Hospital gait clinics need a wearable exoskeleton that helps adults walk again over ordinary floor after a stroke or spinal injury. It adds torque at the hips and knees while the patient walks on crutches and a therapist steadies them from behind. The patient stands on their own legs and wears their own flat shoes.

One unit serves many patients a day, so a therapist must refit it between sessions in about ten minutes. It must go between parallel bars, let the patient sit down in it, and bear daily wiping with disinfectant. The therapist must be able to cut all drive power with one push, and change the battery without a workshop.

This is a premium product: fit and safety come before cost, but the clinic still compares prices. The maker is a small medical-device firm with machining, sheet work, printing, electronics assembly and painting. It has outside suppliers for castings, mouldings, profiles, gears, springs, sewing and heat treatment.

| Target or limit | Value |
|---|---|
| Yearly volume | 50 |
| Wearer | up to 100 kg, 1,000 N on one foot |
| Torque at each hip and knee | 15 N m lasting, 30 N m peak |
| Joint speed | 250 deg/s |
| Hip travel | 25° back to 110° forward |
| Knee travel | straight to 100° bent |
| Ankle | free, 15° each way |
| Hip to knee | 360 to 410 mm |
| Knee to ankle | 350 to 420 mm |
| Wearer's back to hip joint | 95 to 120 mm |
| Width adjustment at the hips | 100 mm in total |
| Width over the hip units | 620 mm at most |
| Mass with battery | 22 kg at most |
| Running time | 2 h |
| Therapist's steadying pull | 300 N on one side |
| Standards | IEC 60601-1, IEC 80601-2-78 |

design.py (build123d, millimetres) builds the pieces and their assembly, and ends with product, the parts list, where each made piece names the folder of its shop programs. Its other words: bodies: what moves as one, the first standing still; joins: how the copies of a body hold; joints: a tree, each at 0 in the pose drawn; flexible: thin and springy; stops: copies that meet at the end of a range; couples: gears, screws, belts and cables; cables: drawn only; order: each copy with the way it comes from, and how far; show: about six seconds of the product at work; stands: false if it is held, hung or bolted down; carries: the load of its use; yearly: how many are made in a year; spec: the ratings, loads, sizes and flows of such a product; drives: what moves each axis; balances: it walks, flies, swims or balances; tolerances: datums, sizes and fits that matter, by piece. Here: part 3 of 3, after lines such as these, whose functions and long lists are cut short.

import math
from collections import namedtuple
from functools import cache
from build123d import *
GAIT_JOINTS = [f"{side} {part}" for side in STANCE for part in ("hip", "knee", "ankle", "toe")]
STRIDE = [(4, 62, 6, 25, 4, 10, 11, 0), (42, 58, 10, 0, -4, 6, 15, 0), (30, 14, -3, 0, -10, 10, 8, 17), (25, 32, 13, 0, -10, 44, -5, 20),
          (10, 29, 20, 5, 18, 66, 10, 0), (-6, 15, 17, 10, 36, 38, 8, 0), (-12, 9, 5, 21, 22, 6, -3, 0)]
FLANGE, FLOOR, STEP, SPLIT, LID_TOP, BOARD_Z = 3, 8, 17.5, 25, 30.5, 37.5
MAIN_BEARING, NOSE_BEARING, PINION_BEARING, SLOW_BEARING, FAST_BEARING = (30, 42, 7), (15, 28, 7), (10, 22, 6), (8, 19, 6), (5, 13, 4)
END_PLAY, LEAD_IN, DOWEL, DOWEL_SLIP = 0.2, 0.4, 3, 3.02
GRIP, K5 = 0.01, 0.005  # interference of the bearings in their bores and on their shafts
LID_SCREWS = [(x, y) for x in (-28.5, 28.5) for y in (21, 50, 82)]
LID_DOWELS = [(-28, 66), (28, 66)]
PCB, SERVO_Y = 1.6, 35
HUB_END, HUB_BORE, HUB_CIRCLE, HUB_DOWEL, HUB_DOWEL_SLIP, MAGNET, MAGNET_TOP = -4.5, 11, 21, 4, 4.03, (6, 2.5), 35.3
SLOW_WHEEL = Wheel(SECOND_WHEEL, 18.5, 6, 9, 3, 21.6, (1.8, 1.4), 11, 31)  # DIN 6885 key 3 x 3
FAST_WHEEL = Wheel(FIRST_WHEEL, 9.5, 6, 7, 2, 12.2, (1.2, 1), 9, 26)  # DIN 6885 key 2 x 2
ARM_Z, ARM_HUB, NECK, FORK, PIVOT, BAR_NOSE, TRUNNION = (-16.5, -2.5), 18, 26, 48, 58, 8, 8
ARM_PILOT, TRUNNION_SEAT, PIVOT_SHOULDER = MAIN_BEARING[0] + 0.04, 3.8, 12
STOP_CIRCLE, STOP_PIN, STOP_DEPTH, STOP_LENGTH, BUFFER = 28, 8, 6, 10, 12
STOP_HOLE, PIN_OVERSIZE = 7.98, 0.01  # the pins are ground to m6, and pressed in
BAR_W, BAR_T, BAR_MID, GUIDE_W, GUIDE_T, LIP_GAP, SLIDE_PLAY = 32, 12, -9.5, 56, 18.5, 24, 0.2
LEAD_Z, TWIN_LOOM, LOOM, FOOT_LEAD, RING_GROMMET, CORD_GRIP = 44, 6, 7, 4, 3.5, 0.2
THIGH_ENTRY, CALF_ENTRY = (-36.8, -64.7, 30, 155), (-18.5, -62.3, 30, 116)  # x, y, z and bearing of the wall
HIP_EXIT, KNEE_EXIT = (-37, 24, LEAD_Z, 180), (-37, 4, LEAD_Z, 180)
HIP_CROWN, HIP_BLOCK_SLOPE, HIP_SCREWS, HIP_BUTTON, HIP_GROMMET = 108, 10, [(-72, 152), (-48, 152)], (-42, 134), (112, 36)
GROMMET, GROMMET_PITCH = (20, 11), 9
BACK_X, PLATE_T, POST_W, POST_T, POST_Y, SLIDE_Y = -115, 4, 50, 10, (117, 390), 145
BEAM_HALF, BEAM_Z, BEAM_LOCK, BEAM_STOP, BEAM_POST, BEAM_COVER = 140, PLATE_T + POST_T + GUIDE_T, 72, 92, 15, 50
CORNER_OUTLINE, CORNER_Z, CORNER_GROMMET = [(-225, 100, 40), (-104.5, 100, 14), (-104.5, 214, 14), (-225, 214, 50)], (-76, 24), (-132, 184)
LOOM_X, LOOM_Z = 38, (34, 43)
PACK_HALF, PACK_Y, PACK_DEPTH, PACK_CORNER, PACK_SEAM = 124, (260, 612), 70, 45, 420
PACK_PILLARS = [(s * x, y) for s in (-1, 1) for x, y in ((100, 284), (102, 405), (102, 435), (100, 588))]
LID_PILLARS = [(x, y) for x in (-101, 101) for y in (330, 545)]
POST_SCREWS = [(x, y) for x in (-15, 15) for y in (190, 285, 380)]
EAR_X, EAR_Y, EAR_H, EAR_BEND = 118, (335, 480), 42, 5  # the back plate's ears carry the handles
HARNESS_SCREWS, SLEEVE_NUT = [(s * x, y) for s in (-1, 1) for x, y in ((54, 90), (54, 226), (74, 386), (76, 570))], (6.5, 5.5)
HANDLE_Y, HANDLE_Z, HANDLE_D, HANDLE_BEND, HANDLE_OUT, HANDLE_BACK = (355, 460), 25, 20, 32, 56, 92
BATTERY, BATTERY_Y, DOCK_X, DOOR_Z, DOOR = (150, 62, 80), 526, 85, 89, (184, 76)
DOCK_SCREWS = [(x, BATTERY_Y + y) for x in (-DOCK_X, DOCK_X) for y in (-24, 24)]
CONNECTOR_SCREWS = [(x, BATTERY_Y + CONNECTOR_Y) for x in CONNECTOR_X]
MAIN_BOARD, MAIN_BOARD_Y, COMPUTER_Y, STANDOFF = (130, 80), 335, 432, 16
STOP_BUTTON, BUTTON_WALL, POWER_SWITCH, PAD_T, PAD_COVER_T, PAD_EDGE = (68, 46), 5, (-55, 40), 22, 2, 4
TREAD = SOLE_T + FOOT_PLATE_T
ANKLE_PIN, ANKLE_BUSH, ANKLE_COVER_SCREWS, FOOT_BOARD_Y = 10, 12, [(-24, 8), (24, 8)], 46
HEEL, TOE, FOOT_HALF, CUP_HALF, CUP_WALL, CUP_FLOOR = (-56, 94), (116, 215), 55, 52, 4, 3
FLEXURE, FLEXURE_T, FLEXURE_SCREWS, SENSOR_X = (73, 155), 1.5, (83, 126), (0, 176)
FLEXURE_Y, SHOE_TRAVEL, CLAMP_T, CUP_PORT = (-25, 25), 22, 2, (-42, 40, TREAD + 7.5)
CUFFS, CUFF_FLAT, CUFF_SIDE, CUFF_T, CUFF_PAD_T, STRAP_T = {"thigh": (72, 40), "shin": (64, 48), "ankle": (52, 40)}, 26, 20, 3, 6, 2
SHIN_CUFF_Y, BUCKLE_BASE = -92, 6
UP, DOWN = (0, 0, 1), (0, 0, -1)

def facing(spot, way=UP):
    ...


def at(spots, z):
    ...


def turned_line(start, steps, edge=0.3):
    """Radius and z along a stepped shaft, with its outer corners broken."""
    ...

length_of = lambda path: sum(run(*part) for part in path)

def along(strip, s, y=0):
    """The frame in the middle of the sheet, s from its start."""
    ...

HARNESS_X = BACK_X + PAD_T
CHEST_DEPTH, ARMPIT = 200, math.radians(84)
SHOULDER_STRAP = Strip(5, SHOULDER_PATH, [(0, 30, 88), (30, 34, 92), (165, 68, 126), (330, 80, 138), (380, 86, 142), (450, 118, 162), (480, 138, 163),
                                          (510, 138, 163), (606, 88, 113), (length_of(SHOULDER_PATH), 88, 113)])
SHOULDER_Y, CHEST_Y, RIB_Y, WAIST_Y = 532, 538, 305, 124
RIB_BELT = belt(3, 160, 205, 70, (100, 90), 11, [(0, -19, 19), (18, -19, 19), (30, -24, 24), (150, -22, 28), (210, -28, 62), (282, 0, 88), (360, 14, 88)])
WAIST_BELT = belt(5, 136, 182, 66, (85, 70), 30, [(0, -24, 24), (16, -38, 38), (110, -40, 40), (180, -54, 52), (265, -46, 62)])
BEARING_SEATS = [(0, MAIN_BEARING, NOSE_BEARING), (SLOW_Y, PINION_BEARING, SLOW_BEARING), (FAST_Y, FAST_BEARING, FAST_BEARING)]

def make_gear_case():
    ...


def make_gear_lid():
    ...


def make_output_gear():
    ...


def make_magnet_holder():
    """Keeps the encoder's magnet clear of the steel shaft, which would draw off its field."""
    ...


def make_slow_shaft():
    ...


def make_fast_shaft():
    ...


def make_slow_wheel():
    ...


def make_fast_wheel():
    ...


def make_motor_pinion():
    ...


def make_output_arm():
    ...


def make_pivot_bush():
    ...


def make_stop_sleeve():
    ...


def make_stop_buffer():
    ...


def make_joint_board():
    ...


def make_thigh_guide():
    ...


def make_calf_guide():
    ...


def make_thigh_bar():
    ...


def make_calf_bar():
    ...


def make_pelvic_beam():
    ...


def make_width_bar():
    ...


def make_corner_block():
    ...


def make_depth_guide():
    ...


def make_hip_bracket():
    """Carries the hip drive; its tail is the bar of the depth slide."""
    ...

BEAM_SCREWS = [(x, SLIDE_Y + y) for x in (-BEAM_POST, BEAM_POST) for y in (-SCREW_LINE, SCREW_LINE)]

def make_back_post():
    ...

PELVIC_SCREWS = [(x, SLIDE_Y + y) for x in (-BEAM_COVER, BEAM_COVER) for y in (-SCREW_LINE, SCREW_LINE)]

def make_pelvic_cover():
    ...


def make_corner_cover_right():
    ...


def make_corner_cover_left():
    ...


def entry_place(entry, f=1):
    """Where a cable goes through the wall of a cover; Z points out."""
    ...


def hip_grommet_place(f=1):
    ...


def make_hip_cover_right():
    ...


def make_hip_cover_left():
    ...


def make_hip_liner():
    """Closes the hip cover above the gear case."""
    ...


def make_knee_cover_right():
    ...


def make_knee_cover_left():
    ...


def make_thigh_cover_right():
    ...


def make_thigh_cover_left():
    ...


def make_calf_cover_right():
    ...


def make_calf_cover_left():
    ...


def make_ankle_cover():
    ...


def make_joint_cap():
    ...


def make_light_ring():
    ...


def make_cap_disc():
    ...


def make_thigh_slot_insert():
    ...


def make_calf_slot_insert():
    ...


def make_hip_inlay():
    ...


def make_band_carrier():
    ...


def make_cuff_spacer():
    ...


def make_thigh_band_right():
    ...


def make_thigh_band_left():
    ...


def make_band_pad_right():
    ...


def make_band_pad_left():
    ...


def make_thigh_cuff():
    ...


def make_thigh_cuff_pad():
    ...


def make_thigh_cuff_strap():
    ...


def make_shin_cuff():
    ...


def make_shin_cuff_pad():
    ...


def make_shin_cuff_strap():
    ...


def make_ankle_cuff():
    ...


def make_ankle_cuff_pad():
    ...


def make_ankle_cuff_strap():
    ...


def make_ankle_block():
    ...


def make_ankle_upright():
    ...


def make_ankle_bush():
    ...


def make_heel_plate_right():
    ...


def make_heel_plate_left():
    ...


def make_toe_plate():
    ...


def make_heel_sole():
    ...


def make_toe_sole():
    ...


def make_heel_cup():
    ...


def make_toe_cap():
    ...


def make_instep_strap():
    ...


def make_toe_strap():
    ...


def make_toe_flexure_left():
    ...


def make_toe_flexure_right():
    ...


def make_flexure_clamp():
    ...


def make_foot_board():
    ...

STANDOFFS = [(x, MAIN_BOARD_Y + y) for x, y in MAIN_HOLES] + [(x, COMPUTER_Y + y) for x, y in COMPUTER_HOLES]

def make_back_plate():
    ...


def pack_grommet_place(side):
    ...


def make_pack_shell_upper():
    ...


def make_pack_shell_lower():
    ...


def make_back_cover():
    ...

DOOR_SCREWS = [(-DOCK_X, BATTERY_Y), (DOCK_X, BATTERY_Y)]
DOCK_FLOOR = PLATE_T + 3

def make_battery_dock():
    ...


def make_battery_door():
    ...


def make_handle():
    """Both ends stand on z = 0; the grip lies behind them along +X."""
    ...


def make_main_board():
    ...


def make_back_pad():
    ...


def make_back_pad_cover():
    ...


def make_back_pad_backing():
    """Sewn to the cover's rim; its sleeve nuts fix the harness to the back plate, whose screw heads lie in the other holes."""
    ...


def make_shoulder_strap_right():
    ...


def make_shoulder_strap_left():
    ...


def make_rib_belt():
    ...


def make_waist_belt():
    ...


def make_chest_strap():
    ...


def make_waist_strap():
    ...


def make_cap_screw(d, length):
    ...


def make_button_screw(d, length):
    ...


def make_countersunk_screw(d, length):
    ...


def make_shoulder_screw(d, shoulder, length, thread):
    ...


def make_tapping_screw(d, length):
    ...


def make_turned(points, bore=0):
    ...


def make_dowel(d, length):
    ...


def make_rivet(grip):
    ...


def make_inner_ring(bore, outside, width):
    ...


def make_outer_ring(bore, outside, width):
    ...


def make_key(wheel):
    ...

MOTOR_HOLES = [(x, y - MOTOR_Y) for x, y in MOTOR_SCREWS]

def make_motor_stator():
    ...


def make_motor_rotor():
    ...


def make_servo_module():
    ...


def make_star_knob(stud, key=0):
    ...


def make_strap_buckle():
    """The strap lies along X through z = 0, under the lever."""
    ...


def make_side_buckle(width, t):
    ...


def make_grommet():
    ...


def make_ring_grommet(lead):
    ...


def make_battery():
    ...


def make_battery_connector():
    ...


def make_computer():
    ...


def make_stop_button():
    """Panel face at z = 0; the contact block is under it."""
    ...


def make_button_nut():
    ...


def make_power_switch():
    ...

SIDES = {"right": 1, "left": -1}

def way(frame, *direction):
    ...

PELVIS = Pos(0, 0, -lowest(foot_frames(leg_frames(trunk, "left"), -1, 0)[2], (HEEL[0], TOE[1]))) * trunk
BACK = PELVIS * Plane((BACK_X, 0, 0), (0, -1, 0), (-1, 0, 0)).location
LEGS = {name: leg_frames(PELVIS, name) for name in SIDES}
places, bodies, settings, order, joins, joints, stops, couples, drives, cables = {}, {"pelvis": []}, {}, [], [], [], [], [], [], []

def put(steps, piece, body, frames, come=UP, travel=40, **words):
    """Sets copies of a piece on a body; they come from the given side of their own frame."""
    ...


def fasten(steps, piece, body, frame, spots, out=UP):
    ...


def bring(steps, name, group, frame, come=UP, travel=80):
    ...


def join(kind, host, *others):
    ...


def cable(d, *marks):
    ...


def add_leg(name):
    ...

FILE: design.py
def lay_leg_cables(name, heel, toe):
    f, leg = SIDES[name], LEGS[name]
    marks = lambda body, frame, *pairs: [(f"{name} {body}" if body != "pelvis" else body, frame, (f * x, y, z), (f * u, v, w)) for (x, y, z), (u, v, w) in pairs]
    down, out, ahead, behind = (0, -1, 0), UP, (1, 0, 0), (-1, 0, 0)
    for k in range(2):  # the motor rail, and the bus with the logic rail
        shift = GROMMET_PITCH * (k - 0.5)
        x, y = CORNER_GROMMET[0] - shift, CORNER_GROMMET[1]
        grommet = leg.side * hip_grommet_place(f)
        cable(TWIN_LOOM, *marks("pelvis", BACK, ((28 + 18 * k, 304, 26), down), ((LOOM_X, PACK_Y[0] + 6, LOOM_Z[k]), down),
                                ((LOOM_X, PACK_Y[0] - 8, LOOM_Z[k]), down), ((LOOM_X, 208, LOOM_Z[k]), down), ((60, 186, LOOM_Z[k] + 6), (1, 0, 0.6)),
                                ((125, 180, LOOM_Z[k] + 40), ahead)),
              *marks("corner", leg.side, ((x, y, -12), out), ((x, y, 30), out), ((x - 24 + 3 * k, y - 6, 57 - 7 * k), (-1, -0.5, 0))),
              *marks("hip housing", leg.side, ((-174 + 7 * k, 142, 52 - 6 * k), down), ((-138, HIP_GROMMET[0] + shift - 3, 44), ahead)),
              *[(f"{name} hip housing", grommet, (shift, 0, z), DOWN) for z in (8, -4)],
              *marks("hip housing", leg.side, ((-58, 110 + 5 * k, 41 + 5 * k), (1, -0.1, 0.1))),
              *marks("hip housing", leg.housing, ((27, 88, 43 + 7 * k), down), ((25, 62 - 16 * k, 45 + 4 * k), down)))
    through = lambda body, frame, entry, heading: [(f"{name} {body}", frame * entry_place(entry, f), (0, 0, z), heading) for z in (-6, 12)[::heading[2]]]
    # The loop behind the hip is long enough for full flexion, and the waves in the sleeves for the longest thigh and calf.
    cable(LOOM, *marks("hip housing", leg.housing, ((-3, -7, LEAD_Z + 4), (-1, 1, -0.3)), ((-17, 9, LEAD_Z - 0.5), (-1, 1, 0))),
          *through("hip housing", leg.housing, HIP_EXIT, UP),
          *marks("hip housing", leg.side, ((-104, -5, 44), behind), ((-128, -29, 40), down), ((-104, -53, 36), ahead)),
          *through("thigh bar", leg.thigh, THIGH_ENTRY, DOWN),
          *marks("thigh bar", leg.thigh, ((-16, -92, 30), down), ((-24, -130, 30), down), ((24, -176, 30), down)),
          *marks("thigh", leg.knee, ((-24, 178, 34), down), ((27, 118, 44), down), ((25, 62, 45), down)))
    # The loop behind the knee is long enough for full flexion
    cable(FOOT_LEAD, *marks("thigh", leg.knee, ((-3, 6, LEAD_Z), behind)), *through("thigh", leg.knee, KNEE_EXIT, UP), *marks("thigh", leg.knee, ((-64, -14, 42), (0.2, -1, -0.2))),
          *through("calf bar", leg.calf, CALF_ENTRY, DOWN),
          *marks("calf bar", leg.calf, ((-18, -130, 28), down), ((26, -172, 26), down)),
          *marks("calf", leg.ankle, ((-26, 196, 26), down), ((24, 150, 26), down), ((0, 100, 24), down), ((0, 60, 20), down)))
    sole = lambda body, frame, *pairs: [(f"{name} {body}", frame, (x, f * y, z), (u, f * v, w)) for (x, y, z), (u, v, w) in pairs]
    (x, y, z), floor, inward = CUP_PORT, TREAD + CUP_FLOOR + 0.6, (1, 1, 0)
    cable(3, *marks("calf", leg.ankle, ((-8, 40, 20), behind), ((-20, 42, 20), behind), ((-31.5, 44, 6), DOWN), ((-33, 42, -12), (-0.1, -0.4, -1))),
          *sole("foot", heel, ((-44, -54, 96), DOWN), ((x - 11, -y - 11, z + 14), DOWN), ((x - 1, -y - 1, z - 1), inward), ((x + 5, 5 - y, z - 2), inward)))
    cable(1, *sole("foot", heel, ((x + 5, 5 - y, z - 2), inward), ((x + 12, 12 - y, floor), inward), ((-13, -12, floor), inward)))  # flat flex under the shoe
    cable(1, *sole("foot", heel, ((18, 0, floor), ahead), ((HEEL[1] - 2, 0, floor + 0.6), ahead)), *sole("toe", toe, ((TOE[0] + 2, 0, floor + 0.6), ahead), ((SENSOR_X[1] - 18, 0, floor), ahead)))
    for body, frame in (("hip housing", leg.housing), ("thigh", leg.knee)):
        cable(4, *marks(body, frame, ((-9, 117, 35), behind), ((-26, 100, 38), down), ((-25, 76, 44), down), ((-20, 65, 45), (0.5, -1, 0))))


def add_backpack():
    steps, shell_steps = [], []
    plate = put(steps, "Back plate", "pelvis", BACK)
    join("press", plate, *put(steps, "Standoff", "pelvis", [BACK * Pos(*spot) for spot in STANDOFFS], DOWN))  # they clinch into the sheet
    dock = put(steps, "Battery dock", "pelvis", BACK)
    fasten(steps, "Tapping screw 2.9x13", "pelvis", BACK, at(DOCK_SCREWS, 0), DOWN)
    join("press", dock, *put(steps, "Insert M4", "pelvis", [BACK * Pos(*spot, DOOR_Z) for spot in DOOR_SCREWS]))  # knurled, and set in hot
    bay = BACK * Pos(0, BATTERY_Y, DOCK_FLOOR)
    put(steps, "Battery connector", "pelvis", bay, (0, -1, 0), 20)
    fasten(steps, "Tapping screw 2.9x13", "pelvis", BACK, at(CONNECTOR_SCREWS, 0), DOWN)
    bring(order, "back plate", steps, BACK, DOWN, 120)
    fasten(order, "Button screw M5x12, thread lock", "pelvis", BACK, at(POST_SCREWS, 0), DOWN)
    shell = put(shell_steps, "Pack shell upper", "pelvis", BACK)
    on_top = lambda x, z, drop=0: BACK * Plane((x, PACK_Y[1] - drop, z), (1, 0, 0), (0, 1, 0)).location
    put(shell_steps, "Emergency stop button", "pelvis", on_top(*STOP_BUTTON))
    put(shell_steps, "Stop button nut", "pelvis", on_top(*STOP_BUTTON, BUTTON_WALL + 4), DOWN)
    join("snap", shell, put(shell_steps, "Power switch", "pelvis", on_top(*POWER_SWITCH)))
    bring(order, "upper shell", shell_steps, BACK, travel=100)
    shell_steps = []
    shell = put(shell_steps, "Pack shell lower", "pelvis", BACK)
    join("snap", shell, *put(shell_steps, "Cable grommet", "pelvis", [BACK * pack_grommet_place(side) for side in (-1, 1)], travel=10))
    bring(order, "lower shell", shell_steps, BACK, travel=100)
    fasten(order, "Tapping screw 2.9x13", "pelvis", BACK, at(PACK_PILLARS, 0), DOWN)
    for side in (-1, 1):
        put(order, "Handle", "pelvis", BACK * Plane((side * EAR_X, sum(HANDLE_Y) / 2, HANDLE_Z), UP, (side, 0, 0)).location)
        put(order, "Screw M6x16, thread lock", "pelvis", [BACK * facing((side * (EAR_X - PLATE_T), y, HANDLE_Z), (-side, 0, 0)) for y in HANDLE_Y],
            path=[[length * v for v in way(BACK, *heading)] for length, heading in ((45, (-side, 0, 0)), (80, UP))])
    put(order, "Main board", "pelvis", BACK * Pos(0, MAIN_BOARD_Y, STANDOFF), travel=80)
    put(order, "Computer", "pelvis", BACK * Pos(0, COMPUTER_Y, STANDOFF), travel=80)
    fasten(order, "Button screw M3x6", "pelvis", BACK, at(STANDOFFS, STANDOFF + PCB))
    add_harness()
    put(order, "Back cover", "pelvis", BACK * Rot(0, 0, -90), travel=50)
    fasten(order, "Tapping screw 2.9x13", "pelvis", BACK, at(LID_PILLARS, PACK_DEPTH + 4))
    put(order, "Battery", "pelvis", bay, travel=100)
    put(order, "Battery door", "pelvis", BACK)
    fasten(order, "Thumb screw", "pelvis", BACK, at(DOOR_SCREWS, DOOR_Z + 3))
    down = (0, -1, 0)
    inside = lambda *pairs: [("pelvis", BACK, spot, heading) for spot, heading in pairs]
    cable(5, *inside(((0, BATTERY_Y - 37, 13), (-0.4, -1, 0)), ((-22, 475, 13), (-1, -0.1, 0)), ((-59, 452, 20), down), ((-58, 400, 26), down), ((-46, 368, 27), down)))
    cable(3, *inside(((28, COMPUTER_Y - 33, 21), down), ((28, 370, 22), down)))
    for side, (x, z), foot in ((1, STOP_BUTTON, 34), (-1, POWER_SWITCH, 17)):
        cable(3, *inside(((x, PACK_Y[1] - foot, z), down), ((side * 76, 566, z), (side, 0, 0)), ((side * 100, 548, 36), down), ((side * 96, 480, 34), down),
                         ((side * 68, 400, 32), down), ((side * 54, 362, 24), down)))


def add_harness():
    pad_place, steps = BACK * Pos(0, 0, PAD_COVER_T - PAD_T), []
    facing_front = lambda x, z, y=1: PELVIS * Plane((x, 0, z), (0, y, 0), (1, 0, 0)).location
    belt_place = lambda strip, z: facing_front(HARNESS_X + strip.t / 2, z) * along(strip, length_of(strip.path) / 2).inverse()
    depth_of = lambda strip: sum(size for size, _ in strip.path[1:4])
    cover, rib_steps = put(steps, "Back pad cover", "pelvis", pad_place), []
    buckle = put(rib_steps, "Belt buckle", "pelvis", facing_front(HARNESS_X + RIB_BELT.t / 2 + depth_of(RIB_BELT), RIB_Y))
    rib_belt = put(rib_steps, "Rib belt", "pelvis", belt_place(RIB_BELT, RIB_Y), in_place="threaded")
    join("clamp", buckle, rib_belt)  # on all side-release buckles the webbing is threaded through a ladder lock
    bring(steps, "rib belt", rib_steps, BACK, DOWN)
    waist_belt = put(steps, "Waist belt", "pelvis", belt_place(WAIST_BELT, WAIST_Y))
    straps = [put(steps, f"Shoulder strap {name}", "pelvis", PELVIS * Plane((HARNESS_X, 0, SHOULDER_Y), UP, (1, 0, 0)).location) for name in SIDES]
    join("sew", cover, rib_belt, waist_belt, *straps)
    chest, waist = HARNESS_X + SHOULDER_STRAP.t + CHEST_DEPTH, HARNESS_X + WAIST_BELT.t + depth_of(WAIST_BELT)
    for tab, piece, x, t, z, hosts in (("Chest strap", "Chest buckle", chest, STRAP_T, CHEST_Y, straps), ("Waist strap", "Belt buckle", waist, 3, WAIST_Y, [waist_belt] * 2)):
        group = []
        buckle = put(group, piece, "pelvis", facing_front(x + t / 2, z))
        for host, y in zip(hosts, (-1, 1)):
            webbing = put(group, tab, "pelvis", facing_front(x, z, y), (1, 0, 0), 20)
            join("clamp", buckle, webbing)
            join("sew", host, webbing)
        bring(steps, tab.lower(), group, BACK, DOWN)
    join("glue", cover, put(steps, "Back pad", "pelvis", pad_place))
    group, inside = [], BACK * Pos(0, 0, -PAD_COVER_T)
    join("sew", cover, put(group, "Back pad backing", "pelvis", inside))
    put(group, "Sleeve nut", "pelvis", [inside * Pos(*spot) for spot in HARNESS_SCREWS], DOWN, 10)
    bring(steps, "backing", group, BACK, travel=20)
    bring(order, "harness", steps, BACK, DOWN, 260)
    fasten(order, "Button screw M5x6, thread lock", "pelvis", BACK, at(HARNESS_SCREWS, PLATE_T))


KNOBS = {"Star knob": 16, "Long star knob": 60}
put(order, "Pelvic beam", "pelvis", BACK * Pos(0, SLIDE_Y, BEAM_Z) * Rot(0, 0, 90))
put(order, "Back post", "pelvis", BACK, DOWN)
fasten(order, "Screw M5x16", "pelvis", BACK, at(BEAM_SCREWS, PLATE_T + 5), DOWN)
sides = [add_leg(name) for name in SIDES]
put(order, "Pelvic cover", "pelvis", BACK, travel=100)
fasten(order, "Tapping screw 2.9x25", "pelvis", BACK, at(PELVIC_SCREWS, BEAM_Z - GUIDE_T), DOWN)
for close_corner in sides:
    close_corner()
add_backpack()

WHITE, BLACK, ANODISED, STEEL, CLOTH = "#f3f2f3 paint", "#151516 paint", "#1d1d1f anodised aluminium", "steel", "#232325 plastic"
MADE = {
    ("aluminium 7075-T6", ANODISED): ["Gear case", "Gear lid", "Output arm", "Hip bracket", "Ankle block"],
    ("case-hardening steel 16MnCr5", STEEL): ["Output gear", "Slow shaft", "Slow wheel", "Fast shaft", "Fast wheel"],
    ("alloy steel 42CrMo4", STEEL): ["Motor pinion"],
    ("aluminium 6061-T6", ANODISED): ["Pelvic beam", "Width bar", "Corner block", "Depth guide", "Back post", "Thigh bar", "Thigh guide", "Calf bar", "Calf guide",
                                      "Cuff spacer"],
    ("aluminium 6061-T6", "#6f665b anodised aluminium"): ["Ankle upright", "Band carrier"],
    ("aluminium 6061-T6", "aluminium"): ["Heel plate right", "Heel plate left", "Toe plate", "Magnet holder"],
    ("aluminium 6061-T6", WHITE): ["Handle"],
    ("aluminium 5052-H32", WHITE): ["Thigh band right", "Thigh band left"],
    ("aluminium 5052-H32", BLACK): ["Back plate", "Thigh cuff", "Shin cuff", "Ankle cuff"],
    ("aluminium 5052-H32", ANODISED): ["Flexure clamp"],
    ("stainless steel 303", "stainless steel"): ["Stop sleeve", "Pivot bush"],
    ("phosphor bronze", "bronze"): ["Ankle bush"],
    ("TPU", "#b5651d plastic"): ["Stop buffer"],
    ("ABS", WHITE): [f"{cover} cover {side}" for cover in ("Corner", "Hip", "Thigh", "Knee", "Calf") for side in SIDES] + ["Ankle cover", "Pelvic cover", "Battery door"],
    ("PETG", WHITE): ["Back cover"],
    ("PETG", BLACK): ["Pack shell upper", "Pack shell lower"],
    ("ABS", "black plastic"): ["Battery dock", "Hip liner"],
    ("PETG", "#262426 plastic"): ["Heel cup", "Toe cap"],
    ("acrylic", "#2b2a2b plastic"): ["Joint cap", "Cap disc", "Thigh slot insert", "Calf slot insert", "Hip inlay"],
    ("acrylic", "white plastic"): ["Light ring"],
    ("rubber", "black rubber"): ["Heel sole", "Toe sole"],
    ("PP", "black plastic"): ["Toe flexure right", "Toe flexure left"],
    ("foam", CLOTH): ["Back pad", "Band pad right", "Band pad left", "Thigh cuff pad", "Shin cuff pad", "Ankle cuff pad"],
    ("fabric", CLOTH): ["Back pad cover", "Back pad backing", "Shoulder strap right", "Shoulder strap left", "Chest strap", "Rib belt", "Waist belt", "Waist strap",
                        "Thigh cuff strap", "Shin cuff strap", "Ankle cuff strap", "Instep strap", "Toe strap"],
    ("FR4", "green plastic"): ["Joint board", "Main board", "Foot board"],
}


def thread(male, d, pitch, start, end):
    return {"male": male, "d": d, "pitch": pitch, "from": list(start), "to": list(end)}


def unit(name, grams, finish="black plastic", *threads):
    return {"bought": name, "grams": grams, "finish": finish, **({"threads": list(threads)} if threads else {})}


MOTOR = "flat brushless motor EC 45, 70 W, 24 V winding, 0.13 N m, with Hall sensors, 2048 count encoder and cross-drilled shaft"
BOUGHT = {
    **{f"{title} {size}": {"bought": f"{norm} {size}"} for title, norm, sizes in (
        ("Screw", "ISO4762", "M2.5x6 M3x10 M4x20 M4x30 M5x16"), ("Button screw", "ISO7380", "M3x6 M4x16 M4x20"),
        ("Countersunk screw", "ISO10642", "M5x16"), ("Tapping screw", "TAPPING", "2.2x9.5 2.9x13 2.9x19 2.9x22 2.9x25"), ("Rivet", "RIVET", "4x5 4x6")) for size in sizes.split()},
    **{f"Screw {size}, thread lock": {"bought": f"ISO4762 {size}"} for size in ("M4x16", "M6x16")},
    **{f"Button screw {size}, thread lock": {"bought": f"ISO7380 {size}"} for size in ("M4x8", "M4x10", "M5x6", "M5x12")},
    "Countersunk screw M4x8, nylon patch": {"bought": "ISO10642 M4x8"},
    **{f"{kind} bearing {ring}": {"bought": f"BEARING {size}"} for kind, size in (("Nose", 6902), ("Fast", 695)) for ring in ("inner", "outer")},
    "Main bearing inner": unit("ball bearing 6806-2RS 30x42x7", 10, STEEL),
    "Main bearing outer": unit("ball bearing 6806-2RS 30x42x7", 16, STEEL),
    "Pinion bearing inner": unit("ball bearing 6900-2RS 10x22x6", 4, STEEL),
    "Pinion bearing outer": unit("ball bearing 6900-2RS 10x22x6", 6, STEEL),
    "Slow bearing inner": unit("ball bearing 698-2RS 8x19x6", 3, STEEL),
    "Slow bearing outer": unit("ball bearing 698-2RS 8x19x6", 5, STEEL),
    "Lid dowel": {"bought": "ISO2338 3x10"},
    "Cross pin": {"bought": "ISO2338 1.5x6"},
    "Hub dowel": unit("hardened dowel pin ISO 8734 4 m6 x 10", 1, STEEL),
    "Stop pin": unit("hardened dowel pin ISO 8734 8 m6 x 16", 6.3, STEEL),
    "Slow key": unit("parallel key DIN 6885 A 3x3x6", 0.4, STEEL),
    "Fast key": unit("parallel key DIN 6885 A 2x2x6", 0.2, STEEL),
    "Encoder magnet": unit("disc magnet 6x2.5, magnetised across its diameter", 0.5, STEEL),
    "Standoff": {"bought": f"STANDOFF M3x{STANDOFF}"},
    "Insert M4": {"bought": "INSERT M4x8"},
    "Power switch": {"bought": "SWITCH rocker", "finish": "black plastic"},
    "Motor stator with encoder": unit(MOTOR, 85, "aluminium", *[thread(False, 3, 0.5, (*spot, 0), (*spot, 5.2)) for spot in MOTOR_HOLES]),
    "Motor rotor": unit(MOTOR, 55, STEEL),
    "Servo module": unit("plug-in servo controller module 50 V, 8 A, 15 A peak, on two sockets", 18, "green plastic"),
    "Pivot screw": unit("shoulder screw ISO 7379 8x12 M6, thread lock", 12, STEEL, thread(True, 6, 1, (0, 0, -12), (0, 0, -23))),
    "Ankle screw": unit("shoulder screw ISO 7379 10x12 M8, thread lock", 20, STEEL, thread(True, 8, 1.25, (0, 0, -12), (0, 0, -25))),
    "Sleeve nut": unit("pronged sleeve nut M5x5.5 with 16 mm flange", 2.5, STEEL, thread(False, 5, 0.8, (0, 0, -1.2), (0, 0, SLEEVE_NUT[1]))),
    "Thumb screw": unit("knurled thumb screw DIN 653 M4x10", 5, STEEL, thread(True, 4, 0.7, (0, 0, 0), (0, 0, -10))),
    **{knob: unit(f"star knob 24 with stud M6x{stud}", 6 + stud / 5, "black plastic", thread(True, 6, 1, (0, 0, 0), (0, 0, -stud))) for knob, stud in KNOBS.items()},
    "Hinge knob": unit("star knob 24 on a steel collar screw M6x20, class 12.9, with 5 mm hexagon socket", 15, "black plastic", thread(True, 6, 1, (0, 0, 0), (0, 0, -20))),
    "Strap buckle": unit("lever cam buckle clip for 25 mm webbing", 16, "#3a3a3c plastic", thread(False, 4, 0.7, (0, 0, -1), (0, 0, -1 - BUCKLE_BASE))),
    "Chest buckle": unit("side-release buckle clip for 25 mm webbing", 10),
    "Belt buckle": unit("side-release buckle clip for 38 mm webbing", 20),
    "Cable grommet": {**unit("slit rubber cord grip grommet 2 x 6 mm", 3, "black rubber"), "material": "rubber"},
    "Loom grommet": {**unit(f"slit rubber cord grip grommet {LOOM} mm", 1, "black rubber"), "material": "rubber"},
    "Lead grommet": {**unit(f"slit rubber cord grip grommet {FOOT_LEAD} mm", 0.6, "black rubber"), "material": "rubber"},
    "Sole force sensor": unit("force-sensing sole pad 36 mm, 1000 N", 6, "#55565a plastic"),
    "Battery": unit("lithium-ion battery pack 36 V 6.4 Ah 230 Wh with protection board and thermistor", 1150),
    "Battery connector": {**unit("battery blade connector 60 V 30 A, for two tapping screws", 12), "material": "PA6-GF30"},
    "Computer": unit("Pico-ITX single-board computer 5 V 5 W with radio and heat sink", 90, "green plastic"),
    "Emergency stop button": unit("emergency stop button 16 mm, two NC contacts", 25, "#d0281e plastic", thread(True, 16, 1, (0, 0, 0), (0, 0, -13))),
    "Stop button nut": unit("panel nut M16x1", 3, "black plastic", thread(False, 16, 1, (0, 0, 0), (0, 0, 4))),
}


def gear_tolerances(side, dowel, seats):
    """The split face and the dowel holes are the datums of the bearing seats."""
    holes = [[*spot, SPLIT + 2 * side] for spot in LID_DOWELS]
    return {"general": "ISO 2768-mK", "datums": [[LID_SCREWS[1][0], 35, SPLIT], *holes],
            "features": [{"at": hole, "d": dowel, "size": "H7", "position": 0.02} for hole in holes]
            + [{"at": [0, y, z], "d": bearing[1] - GRIP, "size": "JS6", "position": 0.02, "ra": 0.8} for y, z, bearing in seats]}


def copies(name, piece):
    return [place * piece for place in places[name]]


if __name__ == "__main__":
    assembly = Compound(children=[
        *copies("Pelvic beam", make_pelvic_beam()),  # Pelvic beam
        *copies("Back post", make_back_post()),  # Back post
        *copies("Width bar", make_width_bar()),  # Width bar
        *copies("Corner block", make_corner_block()),  # Corner block
        *copies("Depth guide", make_depth_guide()),  # Depth guide
        *copies("Hip bracket", make_hip_bracket()),  # Hip bracket
        *copies("Stop sleeve", make_stop_sleeve()),  # Stop sleeve
        *copies("Pelvic cover", make_pelvic_cover()),  # Pelvic cover
        *copies("Corner cover right", make_corner_cover_right()),  # Corner cover right
        *copies("Corner cover left", make_corner_cover_left()),  # Corner cover left
        *copies("Gear case", make_gear_case()),  # Gear case
        *copies("Gear lid", make_gear_lid()),  # Gear lid
        *copies("Output gear", make_output_gear()),  # Output gear
        *copies("Slow shaft", make_slow_shaft()),  # Slow shaft
        *copies("Slow wheel", make_slow_wheel()),  # Slow wheel
        *copies("Fast shaft", make_fast_shaft()),  # Fast shaft
        *copies("Fast wheel", make_fast_wheel()),  # Fast wheel
        *copies("Motor pinion", make_motor_pinion()),  # Motor pinion
        *copies("Magnet holder", make_magnet_holder()),  # Magnet holder
        *copies("Output arm", make_output_arm()),  # Output arm
        *copies("Stop buffer", make_stop_buffer()),  # Stop buffer
        *copies("Joint board", make_joint_board()),  # Joint board
        *copies("Pivot bush", make_pivot_bush()),  # Pivot bush
        *copies("Thigh bar", make_thigh_bar()),  # Thigh bar
        *copies("Thigh guide", make_thigh_guide()),  # Thigh guide
        *copies("Calf bar", make_calf_bar()),  # Calf bar
        *copies("Calf guide", make_calf_guide()),  # Calf guide
        *copies("Hip cover right", make_hip_cover_right()),  # Hip cover right
        *copies("Hip cover left", make_hip_cover_left()),  # Hip cover left
        *copies("Hip liner", make_hip_liner()),  # Hip liner
        *copies("Hip inlay", make_hip_inlay()),  # Hip inlay
        *copies("Thigh cover right", make_thigh_cover_right()),  # Thigh cover right
        *copies("Thigh cover left", make_thigh_cover_left()),  # Thigh cover left
        *copies("Knee cover right", make_knee_cover_right()),  # Knee cover right
        *copies("Knee cover left", make_knee_cover_left()),  # Knee cover left
        *copies("Calf cover right", make_calf_cover_right()),  # Calf cover right
        *copies("Calf cover left", make_calf_cover_left()),  # Calf cover left
        *copies("Ankle cover", make_ankle_cover()),  # Ankle cover
        *copies("Joint cap", make_joint_cap()),  # Joint cap
        *copies("Light ring", make_light_ring()),  # Light ring
        *copies("Cap disc", make_cap_disc()),  # Cap disc
        *copies("Thigh slot insert", make_thigh_slot_insert()),  # Thigh slot insert
        *copies("Calf slot insert", make_calf_slot_insert()),  # Calf slot insert
        *copies("Band carrier", make_band_carrier()),  # Band carrier
        *copies("Thigh band right", make_thigh_band_right()),  # Thigh band right
        *copies("Thigh band left", make_thigh_band_left()),  # Thigh band left
        *copies("Band pad right", make_band_pad_right()),  # Band pad right
        *copies("Band pad left", make_band_pad_left()),  # Band pad left
        *copies("Cuff spacer", make_cuff_spacer()),  # Cuff spacer
        *copies("Thigh cuff", make_thigh_cuff()),  # Thigh cuff
        *copies("Thigh cuff pad", make_thigh_cuff_pad()),  # Thigh cuff pad
        *copies("Thigh cuff strap", make_thigh_cuff_strap()),  # Thigh cuff strap
        *copies("Shin cuff", make_shin_cuff()),  # Shin cuff
        *copies("Shin cuff pad", make_shin_cuff_pad()),  # Shin cuff pad
        *copies("Shin cuff strap", make_shin_cuff_strap()),  # Shin cuff strap
        *copies("Ankle cuff", make_ankle_cuff()),  # Ankle cuff
        *copies("Ankle cuff pad", make_ankle_cuff_pad()),  # Ankle cuff pad
        *copies("Ankle cuff strap", make_ankle_cuff_strap()),  # Ankle cuff strap
        *copies("Ankle block", make_ankle_block()),  # Ankle block
        *copies("Foot board", make_foot_board()),  # Foot board
        *copies("Ankle upright", make_ankle_upright()),  # Ankle upright
        *copies("Ankle bush", make_ankle_bush()),  # Ankle bush
        *copies("Heel plate right", make_heel_plate_right()),  # Heel plate right
        *copies("Heel plate left", make_heel_plate_left()),  # Heel plate left
        *copies("Toe plate", make_toe_plate()),  # Toe plate
        *copies("Heel sole", make_heel_sole()),  # Heel sole
        *copies("Toe sole", make_toe_sole()),  # Toe sole
        *copies("Heel cup", make_heel_cup()),  # Heel cup
        *copies("Toe cap", make_toe_cap()),  # Toe cap
        *copies("Instep strap", make_instep_strap()),  # Instep strap
        *copies("Toe strap", make_toe_strap()),  # Toe strap
        *copies("Toe flexure right", make_toe_flexure_right()),  # Toe flexure right

        *copies("Toe flexure left", make_toe_flexure_left()),  # Toe flexure left
        *copies("Flexure clamp", make_flexure_clamp()),  # Flexure clamp
        *copies("Back plate", make_back_plate()),  # Back plate
        *copies("Pack shell upper", make_pack_shell_upper()),  # Pack shell upper
        *copies("Pack shell lower", make_pack_shell_lower()),  # Pack shell lower
        *copies("Back cover", make_back_cover()),  # Back cover
        *copies("Battery dock", make_battery_dock()),  # Battery dock
        *copies("Battery door", make_battery_door()),  # Battery door
        *copies("Handle", make_handle()),  # Handle
        *copies("Main board", make_main_board()),  # Main board
        *copies("Back pad", make_back_pad()),  # Back pad
        *copies("Back pad cover", make_back_pad_cover()),  # Back pad cover
        *copies("Back pad backing", make_back_pad_backing()),  # Back pad backing
        *copies("Shoulder strap right", make_shoulder_strap_right()),  # Shoulder strap right
        *copies("Shoulder strap left", make_shoulder_strap_left()),  # Shoulder strap left
        *copies("Chest strap", make_chest_strap()),  # Chest strap
        *copies("Rib belt", make_rib_belt()),  # Rib belt
        *copies("Waist belt", make_waist_belt()),  # Waist belt
        *copies("Waist strap", make_waist_strap()),  # Waist strap
        *copies("Motor rotor", make_motor_rotor()),  # Motor rotor
        *copies("Servo module", make_servo_module()),  # Servo module
        *copies("Battery", make_battery()),  # Battery
        *copies("Battery connector", make_battery_connector()),  # Battery connector
        *copies("Computer", make_computer()),  # Computer
        *copies("Power switch", make_power_switch()),  # Power switch
        *copies("Strap buckle", make_strap_buckle()),  # Strap buckle
        *copies("Motor stator with encoder", make_motor_stator()),  # Motor stator with encoder
        *copies("Emergency stop button", make_stop_button()),  # Emergency stop button
        *copies("Stop button nut", make_button_nut()),  # Stop button nut
        *copies("Cable grommet", make_grommet()),  # Cable grommet
        *copies("Loom grommet", make_ring_grommet(LOOM)),  # Loom grommet
        *copies("Lead grommet", make_ring_grommet(FOOT_LEAD)),  # Lead grommet
        *copies("Chest buckle", make_side_buckle(25, STRAP_T)),  # Chest buckle
        *copies("Belt buckle", make_side_buckle(38, 3)),  # Belt buckle
        *copies("Star knob", make_star_knob(KNOBS["Star knob"])),  # Star knob
        *copies("Hinge knob", make_star_knob(20, 5)),  # Hinge knob
        *copies("Long star knob", make_star_knob(KNOBS["Long star knob"])),  # Long star knob
        *copies("Sole force sensor", make_turned([(18, 0), (18, 1.5), (16, 3)])),  # Sole force sensor
        *copies("Encoder magnet", make_turned(turned_line(0, [MAGNET], 0.2))),  # Encoder magnet
        *copies("Slow key", make_key(SLOW_WHEEL)),  # Slow key
        *copies("Fast key", make_key(FAST_WHEEL)),  # Fast key
        *copies("Main bearing inner", make_inner_ring(*MAIN_BEARING)),  # Main bearing inner
        *copies("Main bearing outer", make_outer_ring(*MAIN_BEARING)),  # Main bearing outer
        *copies("Nose bearing inner", make_inner_ring(*NOSE_BEARING)),  # Nose bearing inner
        *copies("Nose bearing outer", make_outer_ring(*NOSE_BEARING)),  # Nose bearing outer
        *copies("Pinion bearing inner", make_inner_ring(*PINION_BEARING)),  # Pinion bearing inner
        *copies("Pinion bearing outer", make_outer_ring(*PINION_BEARING)),  # Pinion bearing outer
        *copies("Slow bearing inner", make_inner_ring(*SLOW_BEARING)),  # Slow bearing inner
        *copies("Slow bearing outer", make_outer_ring(*SLOW_BEARING)),  # Slow bearing outer
        *copies("Fast bearing inner", make_inner_ring(*FAST_BEARING)),  # Fast bearing inner
        *copies("Fast bearing outer", make_outer_ring(*FAST_BEARING)),  # Fast bearing outer
        *copies("Lid dowel", make_dowel(DOWEL, 10)),  # Lid dowel
        *copies("Cross pin", make_dowel(1.5, 6)),  # Cross pin
        *copies("Stop pin", make_dowel(STOP_PIN + PIN_OVERSIZE, STOP_DEPTH + STOP_LENGTH)),  # Stop pin
        *copies("Hub dowel", make_dowel(HUB_DOWEL, 10)),  # Hub dowel
        *copies("Standoff", make_turned([(2.1, 0), (2.1, STANDOFF)], 3)),  # Standoff
        *copies("Insert M4", make_turned([(2.5, -8), (2.5, 0)], 4)),  # Insert M4
        *copies("Pivot screw", make_shoulder_screw(6, TRUNNION, PIVOT_SHOULDER, 11)),  # Pivot screw
        *copies("Ankle screw", make_shoulder_screw(8, ANKLE_PIN, 12, 13)),  # Ankle screw
        *copies("Thumb screw", make_turned([(2, -10), (2, 0), (8, 0), (8, 3), (7.5, 3.5)])),  # Thumb screw
        *copies("Sleeve nut", make_turned([(8, -1.2), (8, 0), (SLEEVE_NUT[0] / 2, 0), (SLEEVE_NUT[0] / 2, SLEEVE_NUT[1])], 5)),  # Sleeve nut
        *copies("Rivet 4x5", make_rivet(5)),  # Rivet 4x5
        *copies("Rivet 4x6", make_rivet(6)),  # Rivet 4x6
        *copies("Screw M2.5x6", make_cap_screw(2.5, 6)),  # Screw M2.5x6
        *copies("Screw M3x10", make_cap_screw(3, 10)),  # Screw M3x10
        *copies("Screw M4x16, thread lock", make_cap_screw(4, 16)),  # Screw M4x16, thread lock
        *copies("Screw M4x20", make_cap_screw(4, 20)),  # Screw M4x20
        *copies("Screw M4x30", make_cap_screw(4, 30)),  # Screw M4x30
        *copies("Screw M5x16", make_cap_screw(5, 16)),  # Screw M5x16
        *copies("Screw M6x16, thread lock", make_cap_screw(6, 16)),  # Screw M6x16, thread lock
        *copies("Button screw M3x6", make_button_screw(3, 6)),  # Button screw M3x6
        *copies("Button screw M4x8, thread lock", make_button_screw(4, 8)),  # Button screw M4x8, thread lock
        *copies("Button screw M4x10, thread lock", make_button_screw(4, 10)),  # Button screw M4x10, thread lock
        *copies("Button screw M4x16", make_button_screw(4, 16)),  # Button screw M4x16
        *copies("Button screw M4x20", make_button_screw(4, 20)),  # Button screw M4x20
        *copies("Button screw M5x6, thread lock", make_button_screw(5, 6)),  # Button screw M5x6, thread lock
        *copies("Button screw M5x12, thread lock", make_button_screw(5, 12)),  # Button screw M5x12, thread lock
        *copies("Countersunk screw M4x8, nylon patch", make_countersunk_screw(4, 8)),  # Countersunk screw M4x8, nylon patch
        *copies("Countersunk screw M5x16", make_countersunk_screw(5, 16)),  # Countersunk screw M5x16
        *copies("Tapping screw 2.2x9.5", make_tapping_screw(2.2, 9.5)),  # Tapping screw 2.2x9.5
        *copies("Tapping screw 2.9x13", make_tapping_screw(2.9, 13)),  # Tapping screw 2.9x13
        *copies("Tapping screw 2.9x19", make_tapping_screw(2.9, 19)),  # Tapping screw 2.9x19
        *copies("Tapping screw 2.9x22", make_tapping_screw(2.9, 22)),  # Tapping screw 2.9x22
        *copies("Tapping screw 2.9x25", make_tapping_screw(2.9, 25)),  # Tapping screw 2.9x25
    ])

product = {
    "name": "Wearable lower-limb rehabilitation exoskeleton",
    "yearly": 50,
    "pieces": {**{name: {"folder": name.lower().replace(" ", "_"), "material": material, "finish": finish, **({"flexible": True} if material == "PP" else {})}
                  for (material, finish), names in MADE.items() for name in names}, **BOUGHT},
    "bodies": bodies,
    "joins": joins,
    "joints": joints,
    "stops": stops,
    "couples": couples,
    "drives": drives,
    "tolerances": {"Gear case": gear_tolerances(-1, DOWEL, [(y, FLOOR - 2, lower) for y, lower, _ in BEARING_SEATS]),
                   "Gear lid": gear_tolerances(1, DOWEL_SLIP, [(y, SPLIT + 2, upper) for y, _, upper in BEARING_SEATS])},
    "balances": True,
    "stands": False,  # it is strapped to its wearer
    # Battery 36 V: blade connector, 5 mm lead, 15 A fuse on the main board. The stop button's two contacts (3 mm lead) drop the relay that feeds the motor rail,
    # and its precharge: 100 ohm fill the rail's capacitors before the relay closes, and these keep its contacts from arcing as they open.
    # Motor rail 36 V, 10 A a leg: 6 mm loom to the hip's joint board, 7 mm loom on to the knee's. Each servo module drives one motor (3.2 A rated, 7 A peak) by a 4 mm lead,
    # which also carries the Hall and encoder lines. Each joint board reads its absolute encoder over the output shaft. The drives have no brakes.
    # Logic rail 36 V, 1 A, closed by the power switch (3 mm lead): with the RS-485 bus by the second 6 mm loom and the 7 mm one to the joint boards,
    # which make 5 V for their controller and light ring. The main board makes 5 V, 3 A for the computer (3 mm lead) and the inertial sensor.
    # Sole force sensors: flat flex and a 3 mm lead to the foot board, 4 mm lead to the knee's joint board.
    # Each lead ends in the keyed plug of its socket on the board; the plugs are not drawn
    "cables": cables,
    "order": order,
    "carries": [{"on": ["Heel cup-2"], "newtons": 1000}],  # the wearer, whose weight goes on through the sole into the floor
    "show": [{"move": {name: round(angle - settings[name], 3) for name, angle in zip(GAIT_JOINTS, angles)}, "seconds": 0.75}
             for angles in (*STRIDE, [settings[name] for name in GAIT_JOINTS])],
    "spec": {"grams": 19700, "volts": 36, "watts": 95, "run_hours": 2},
}
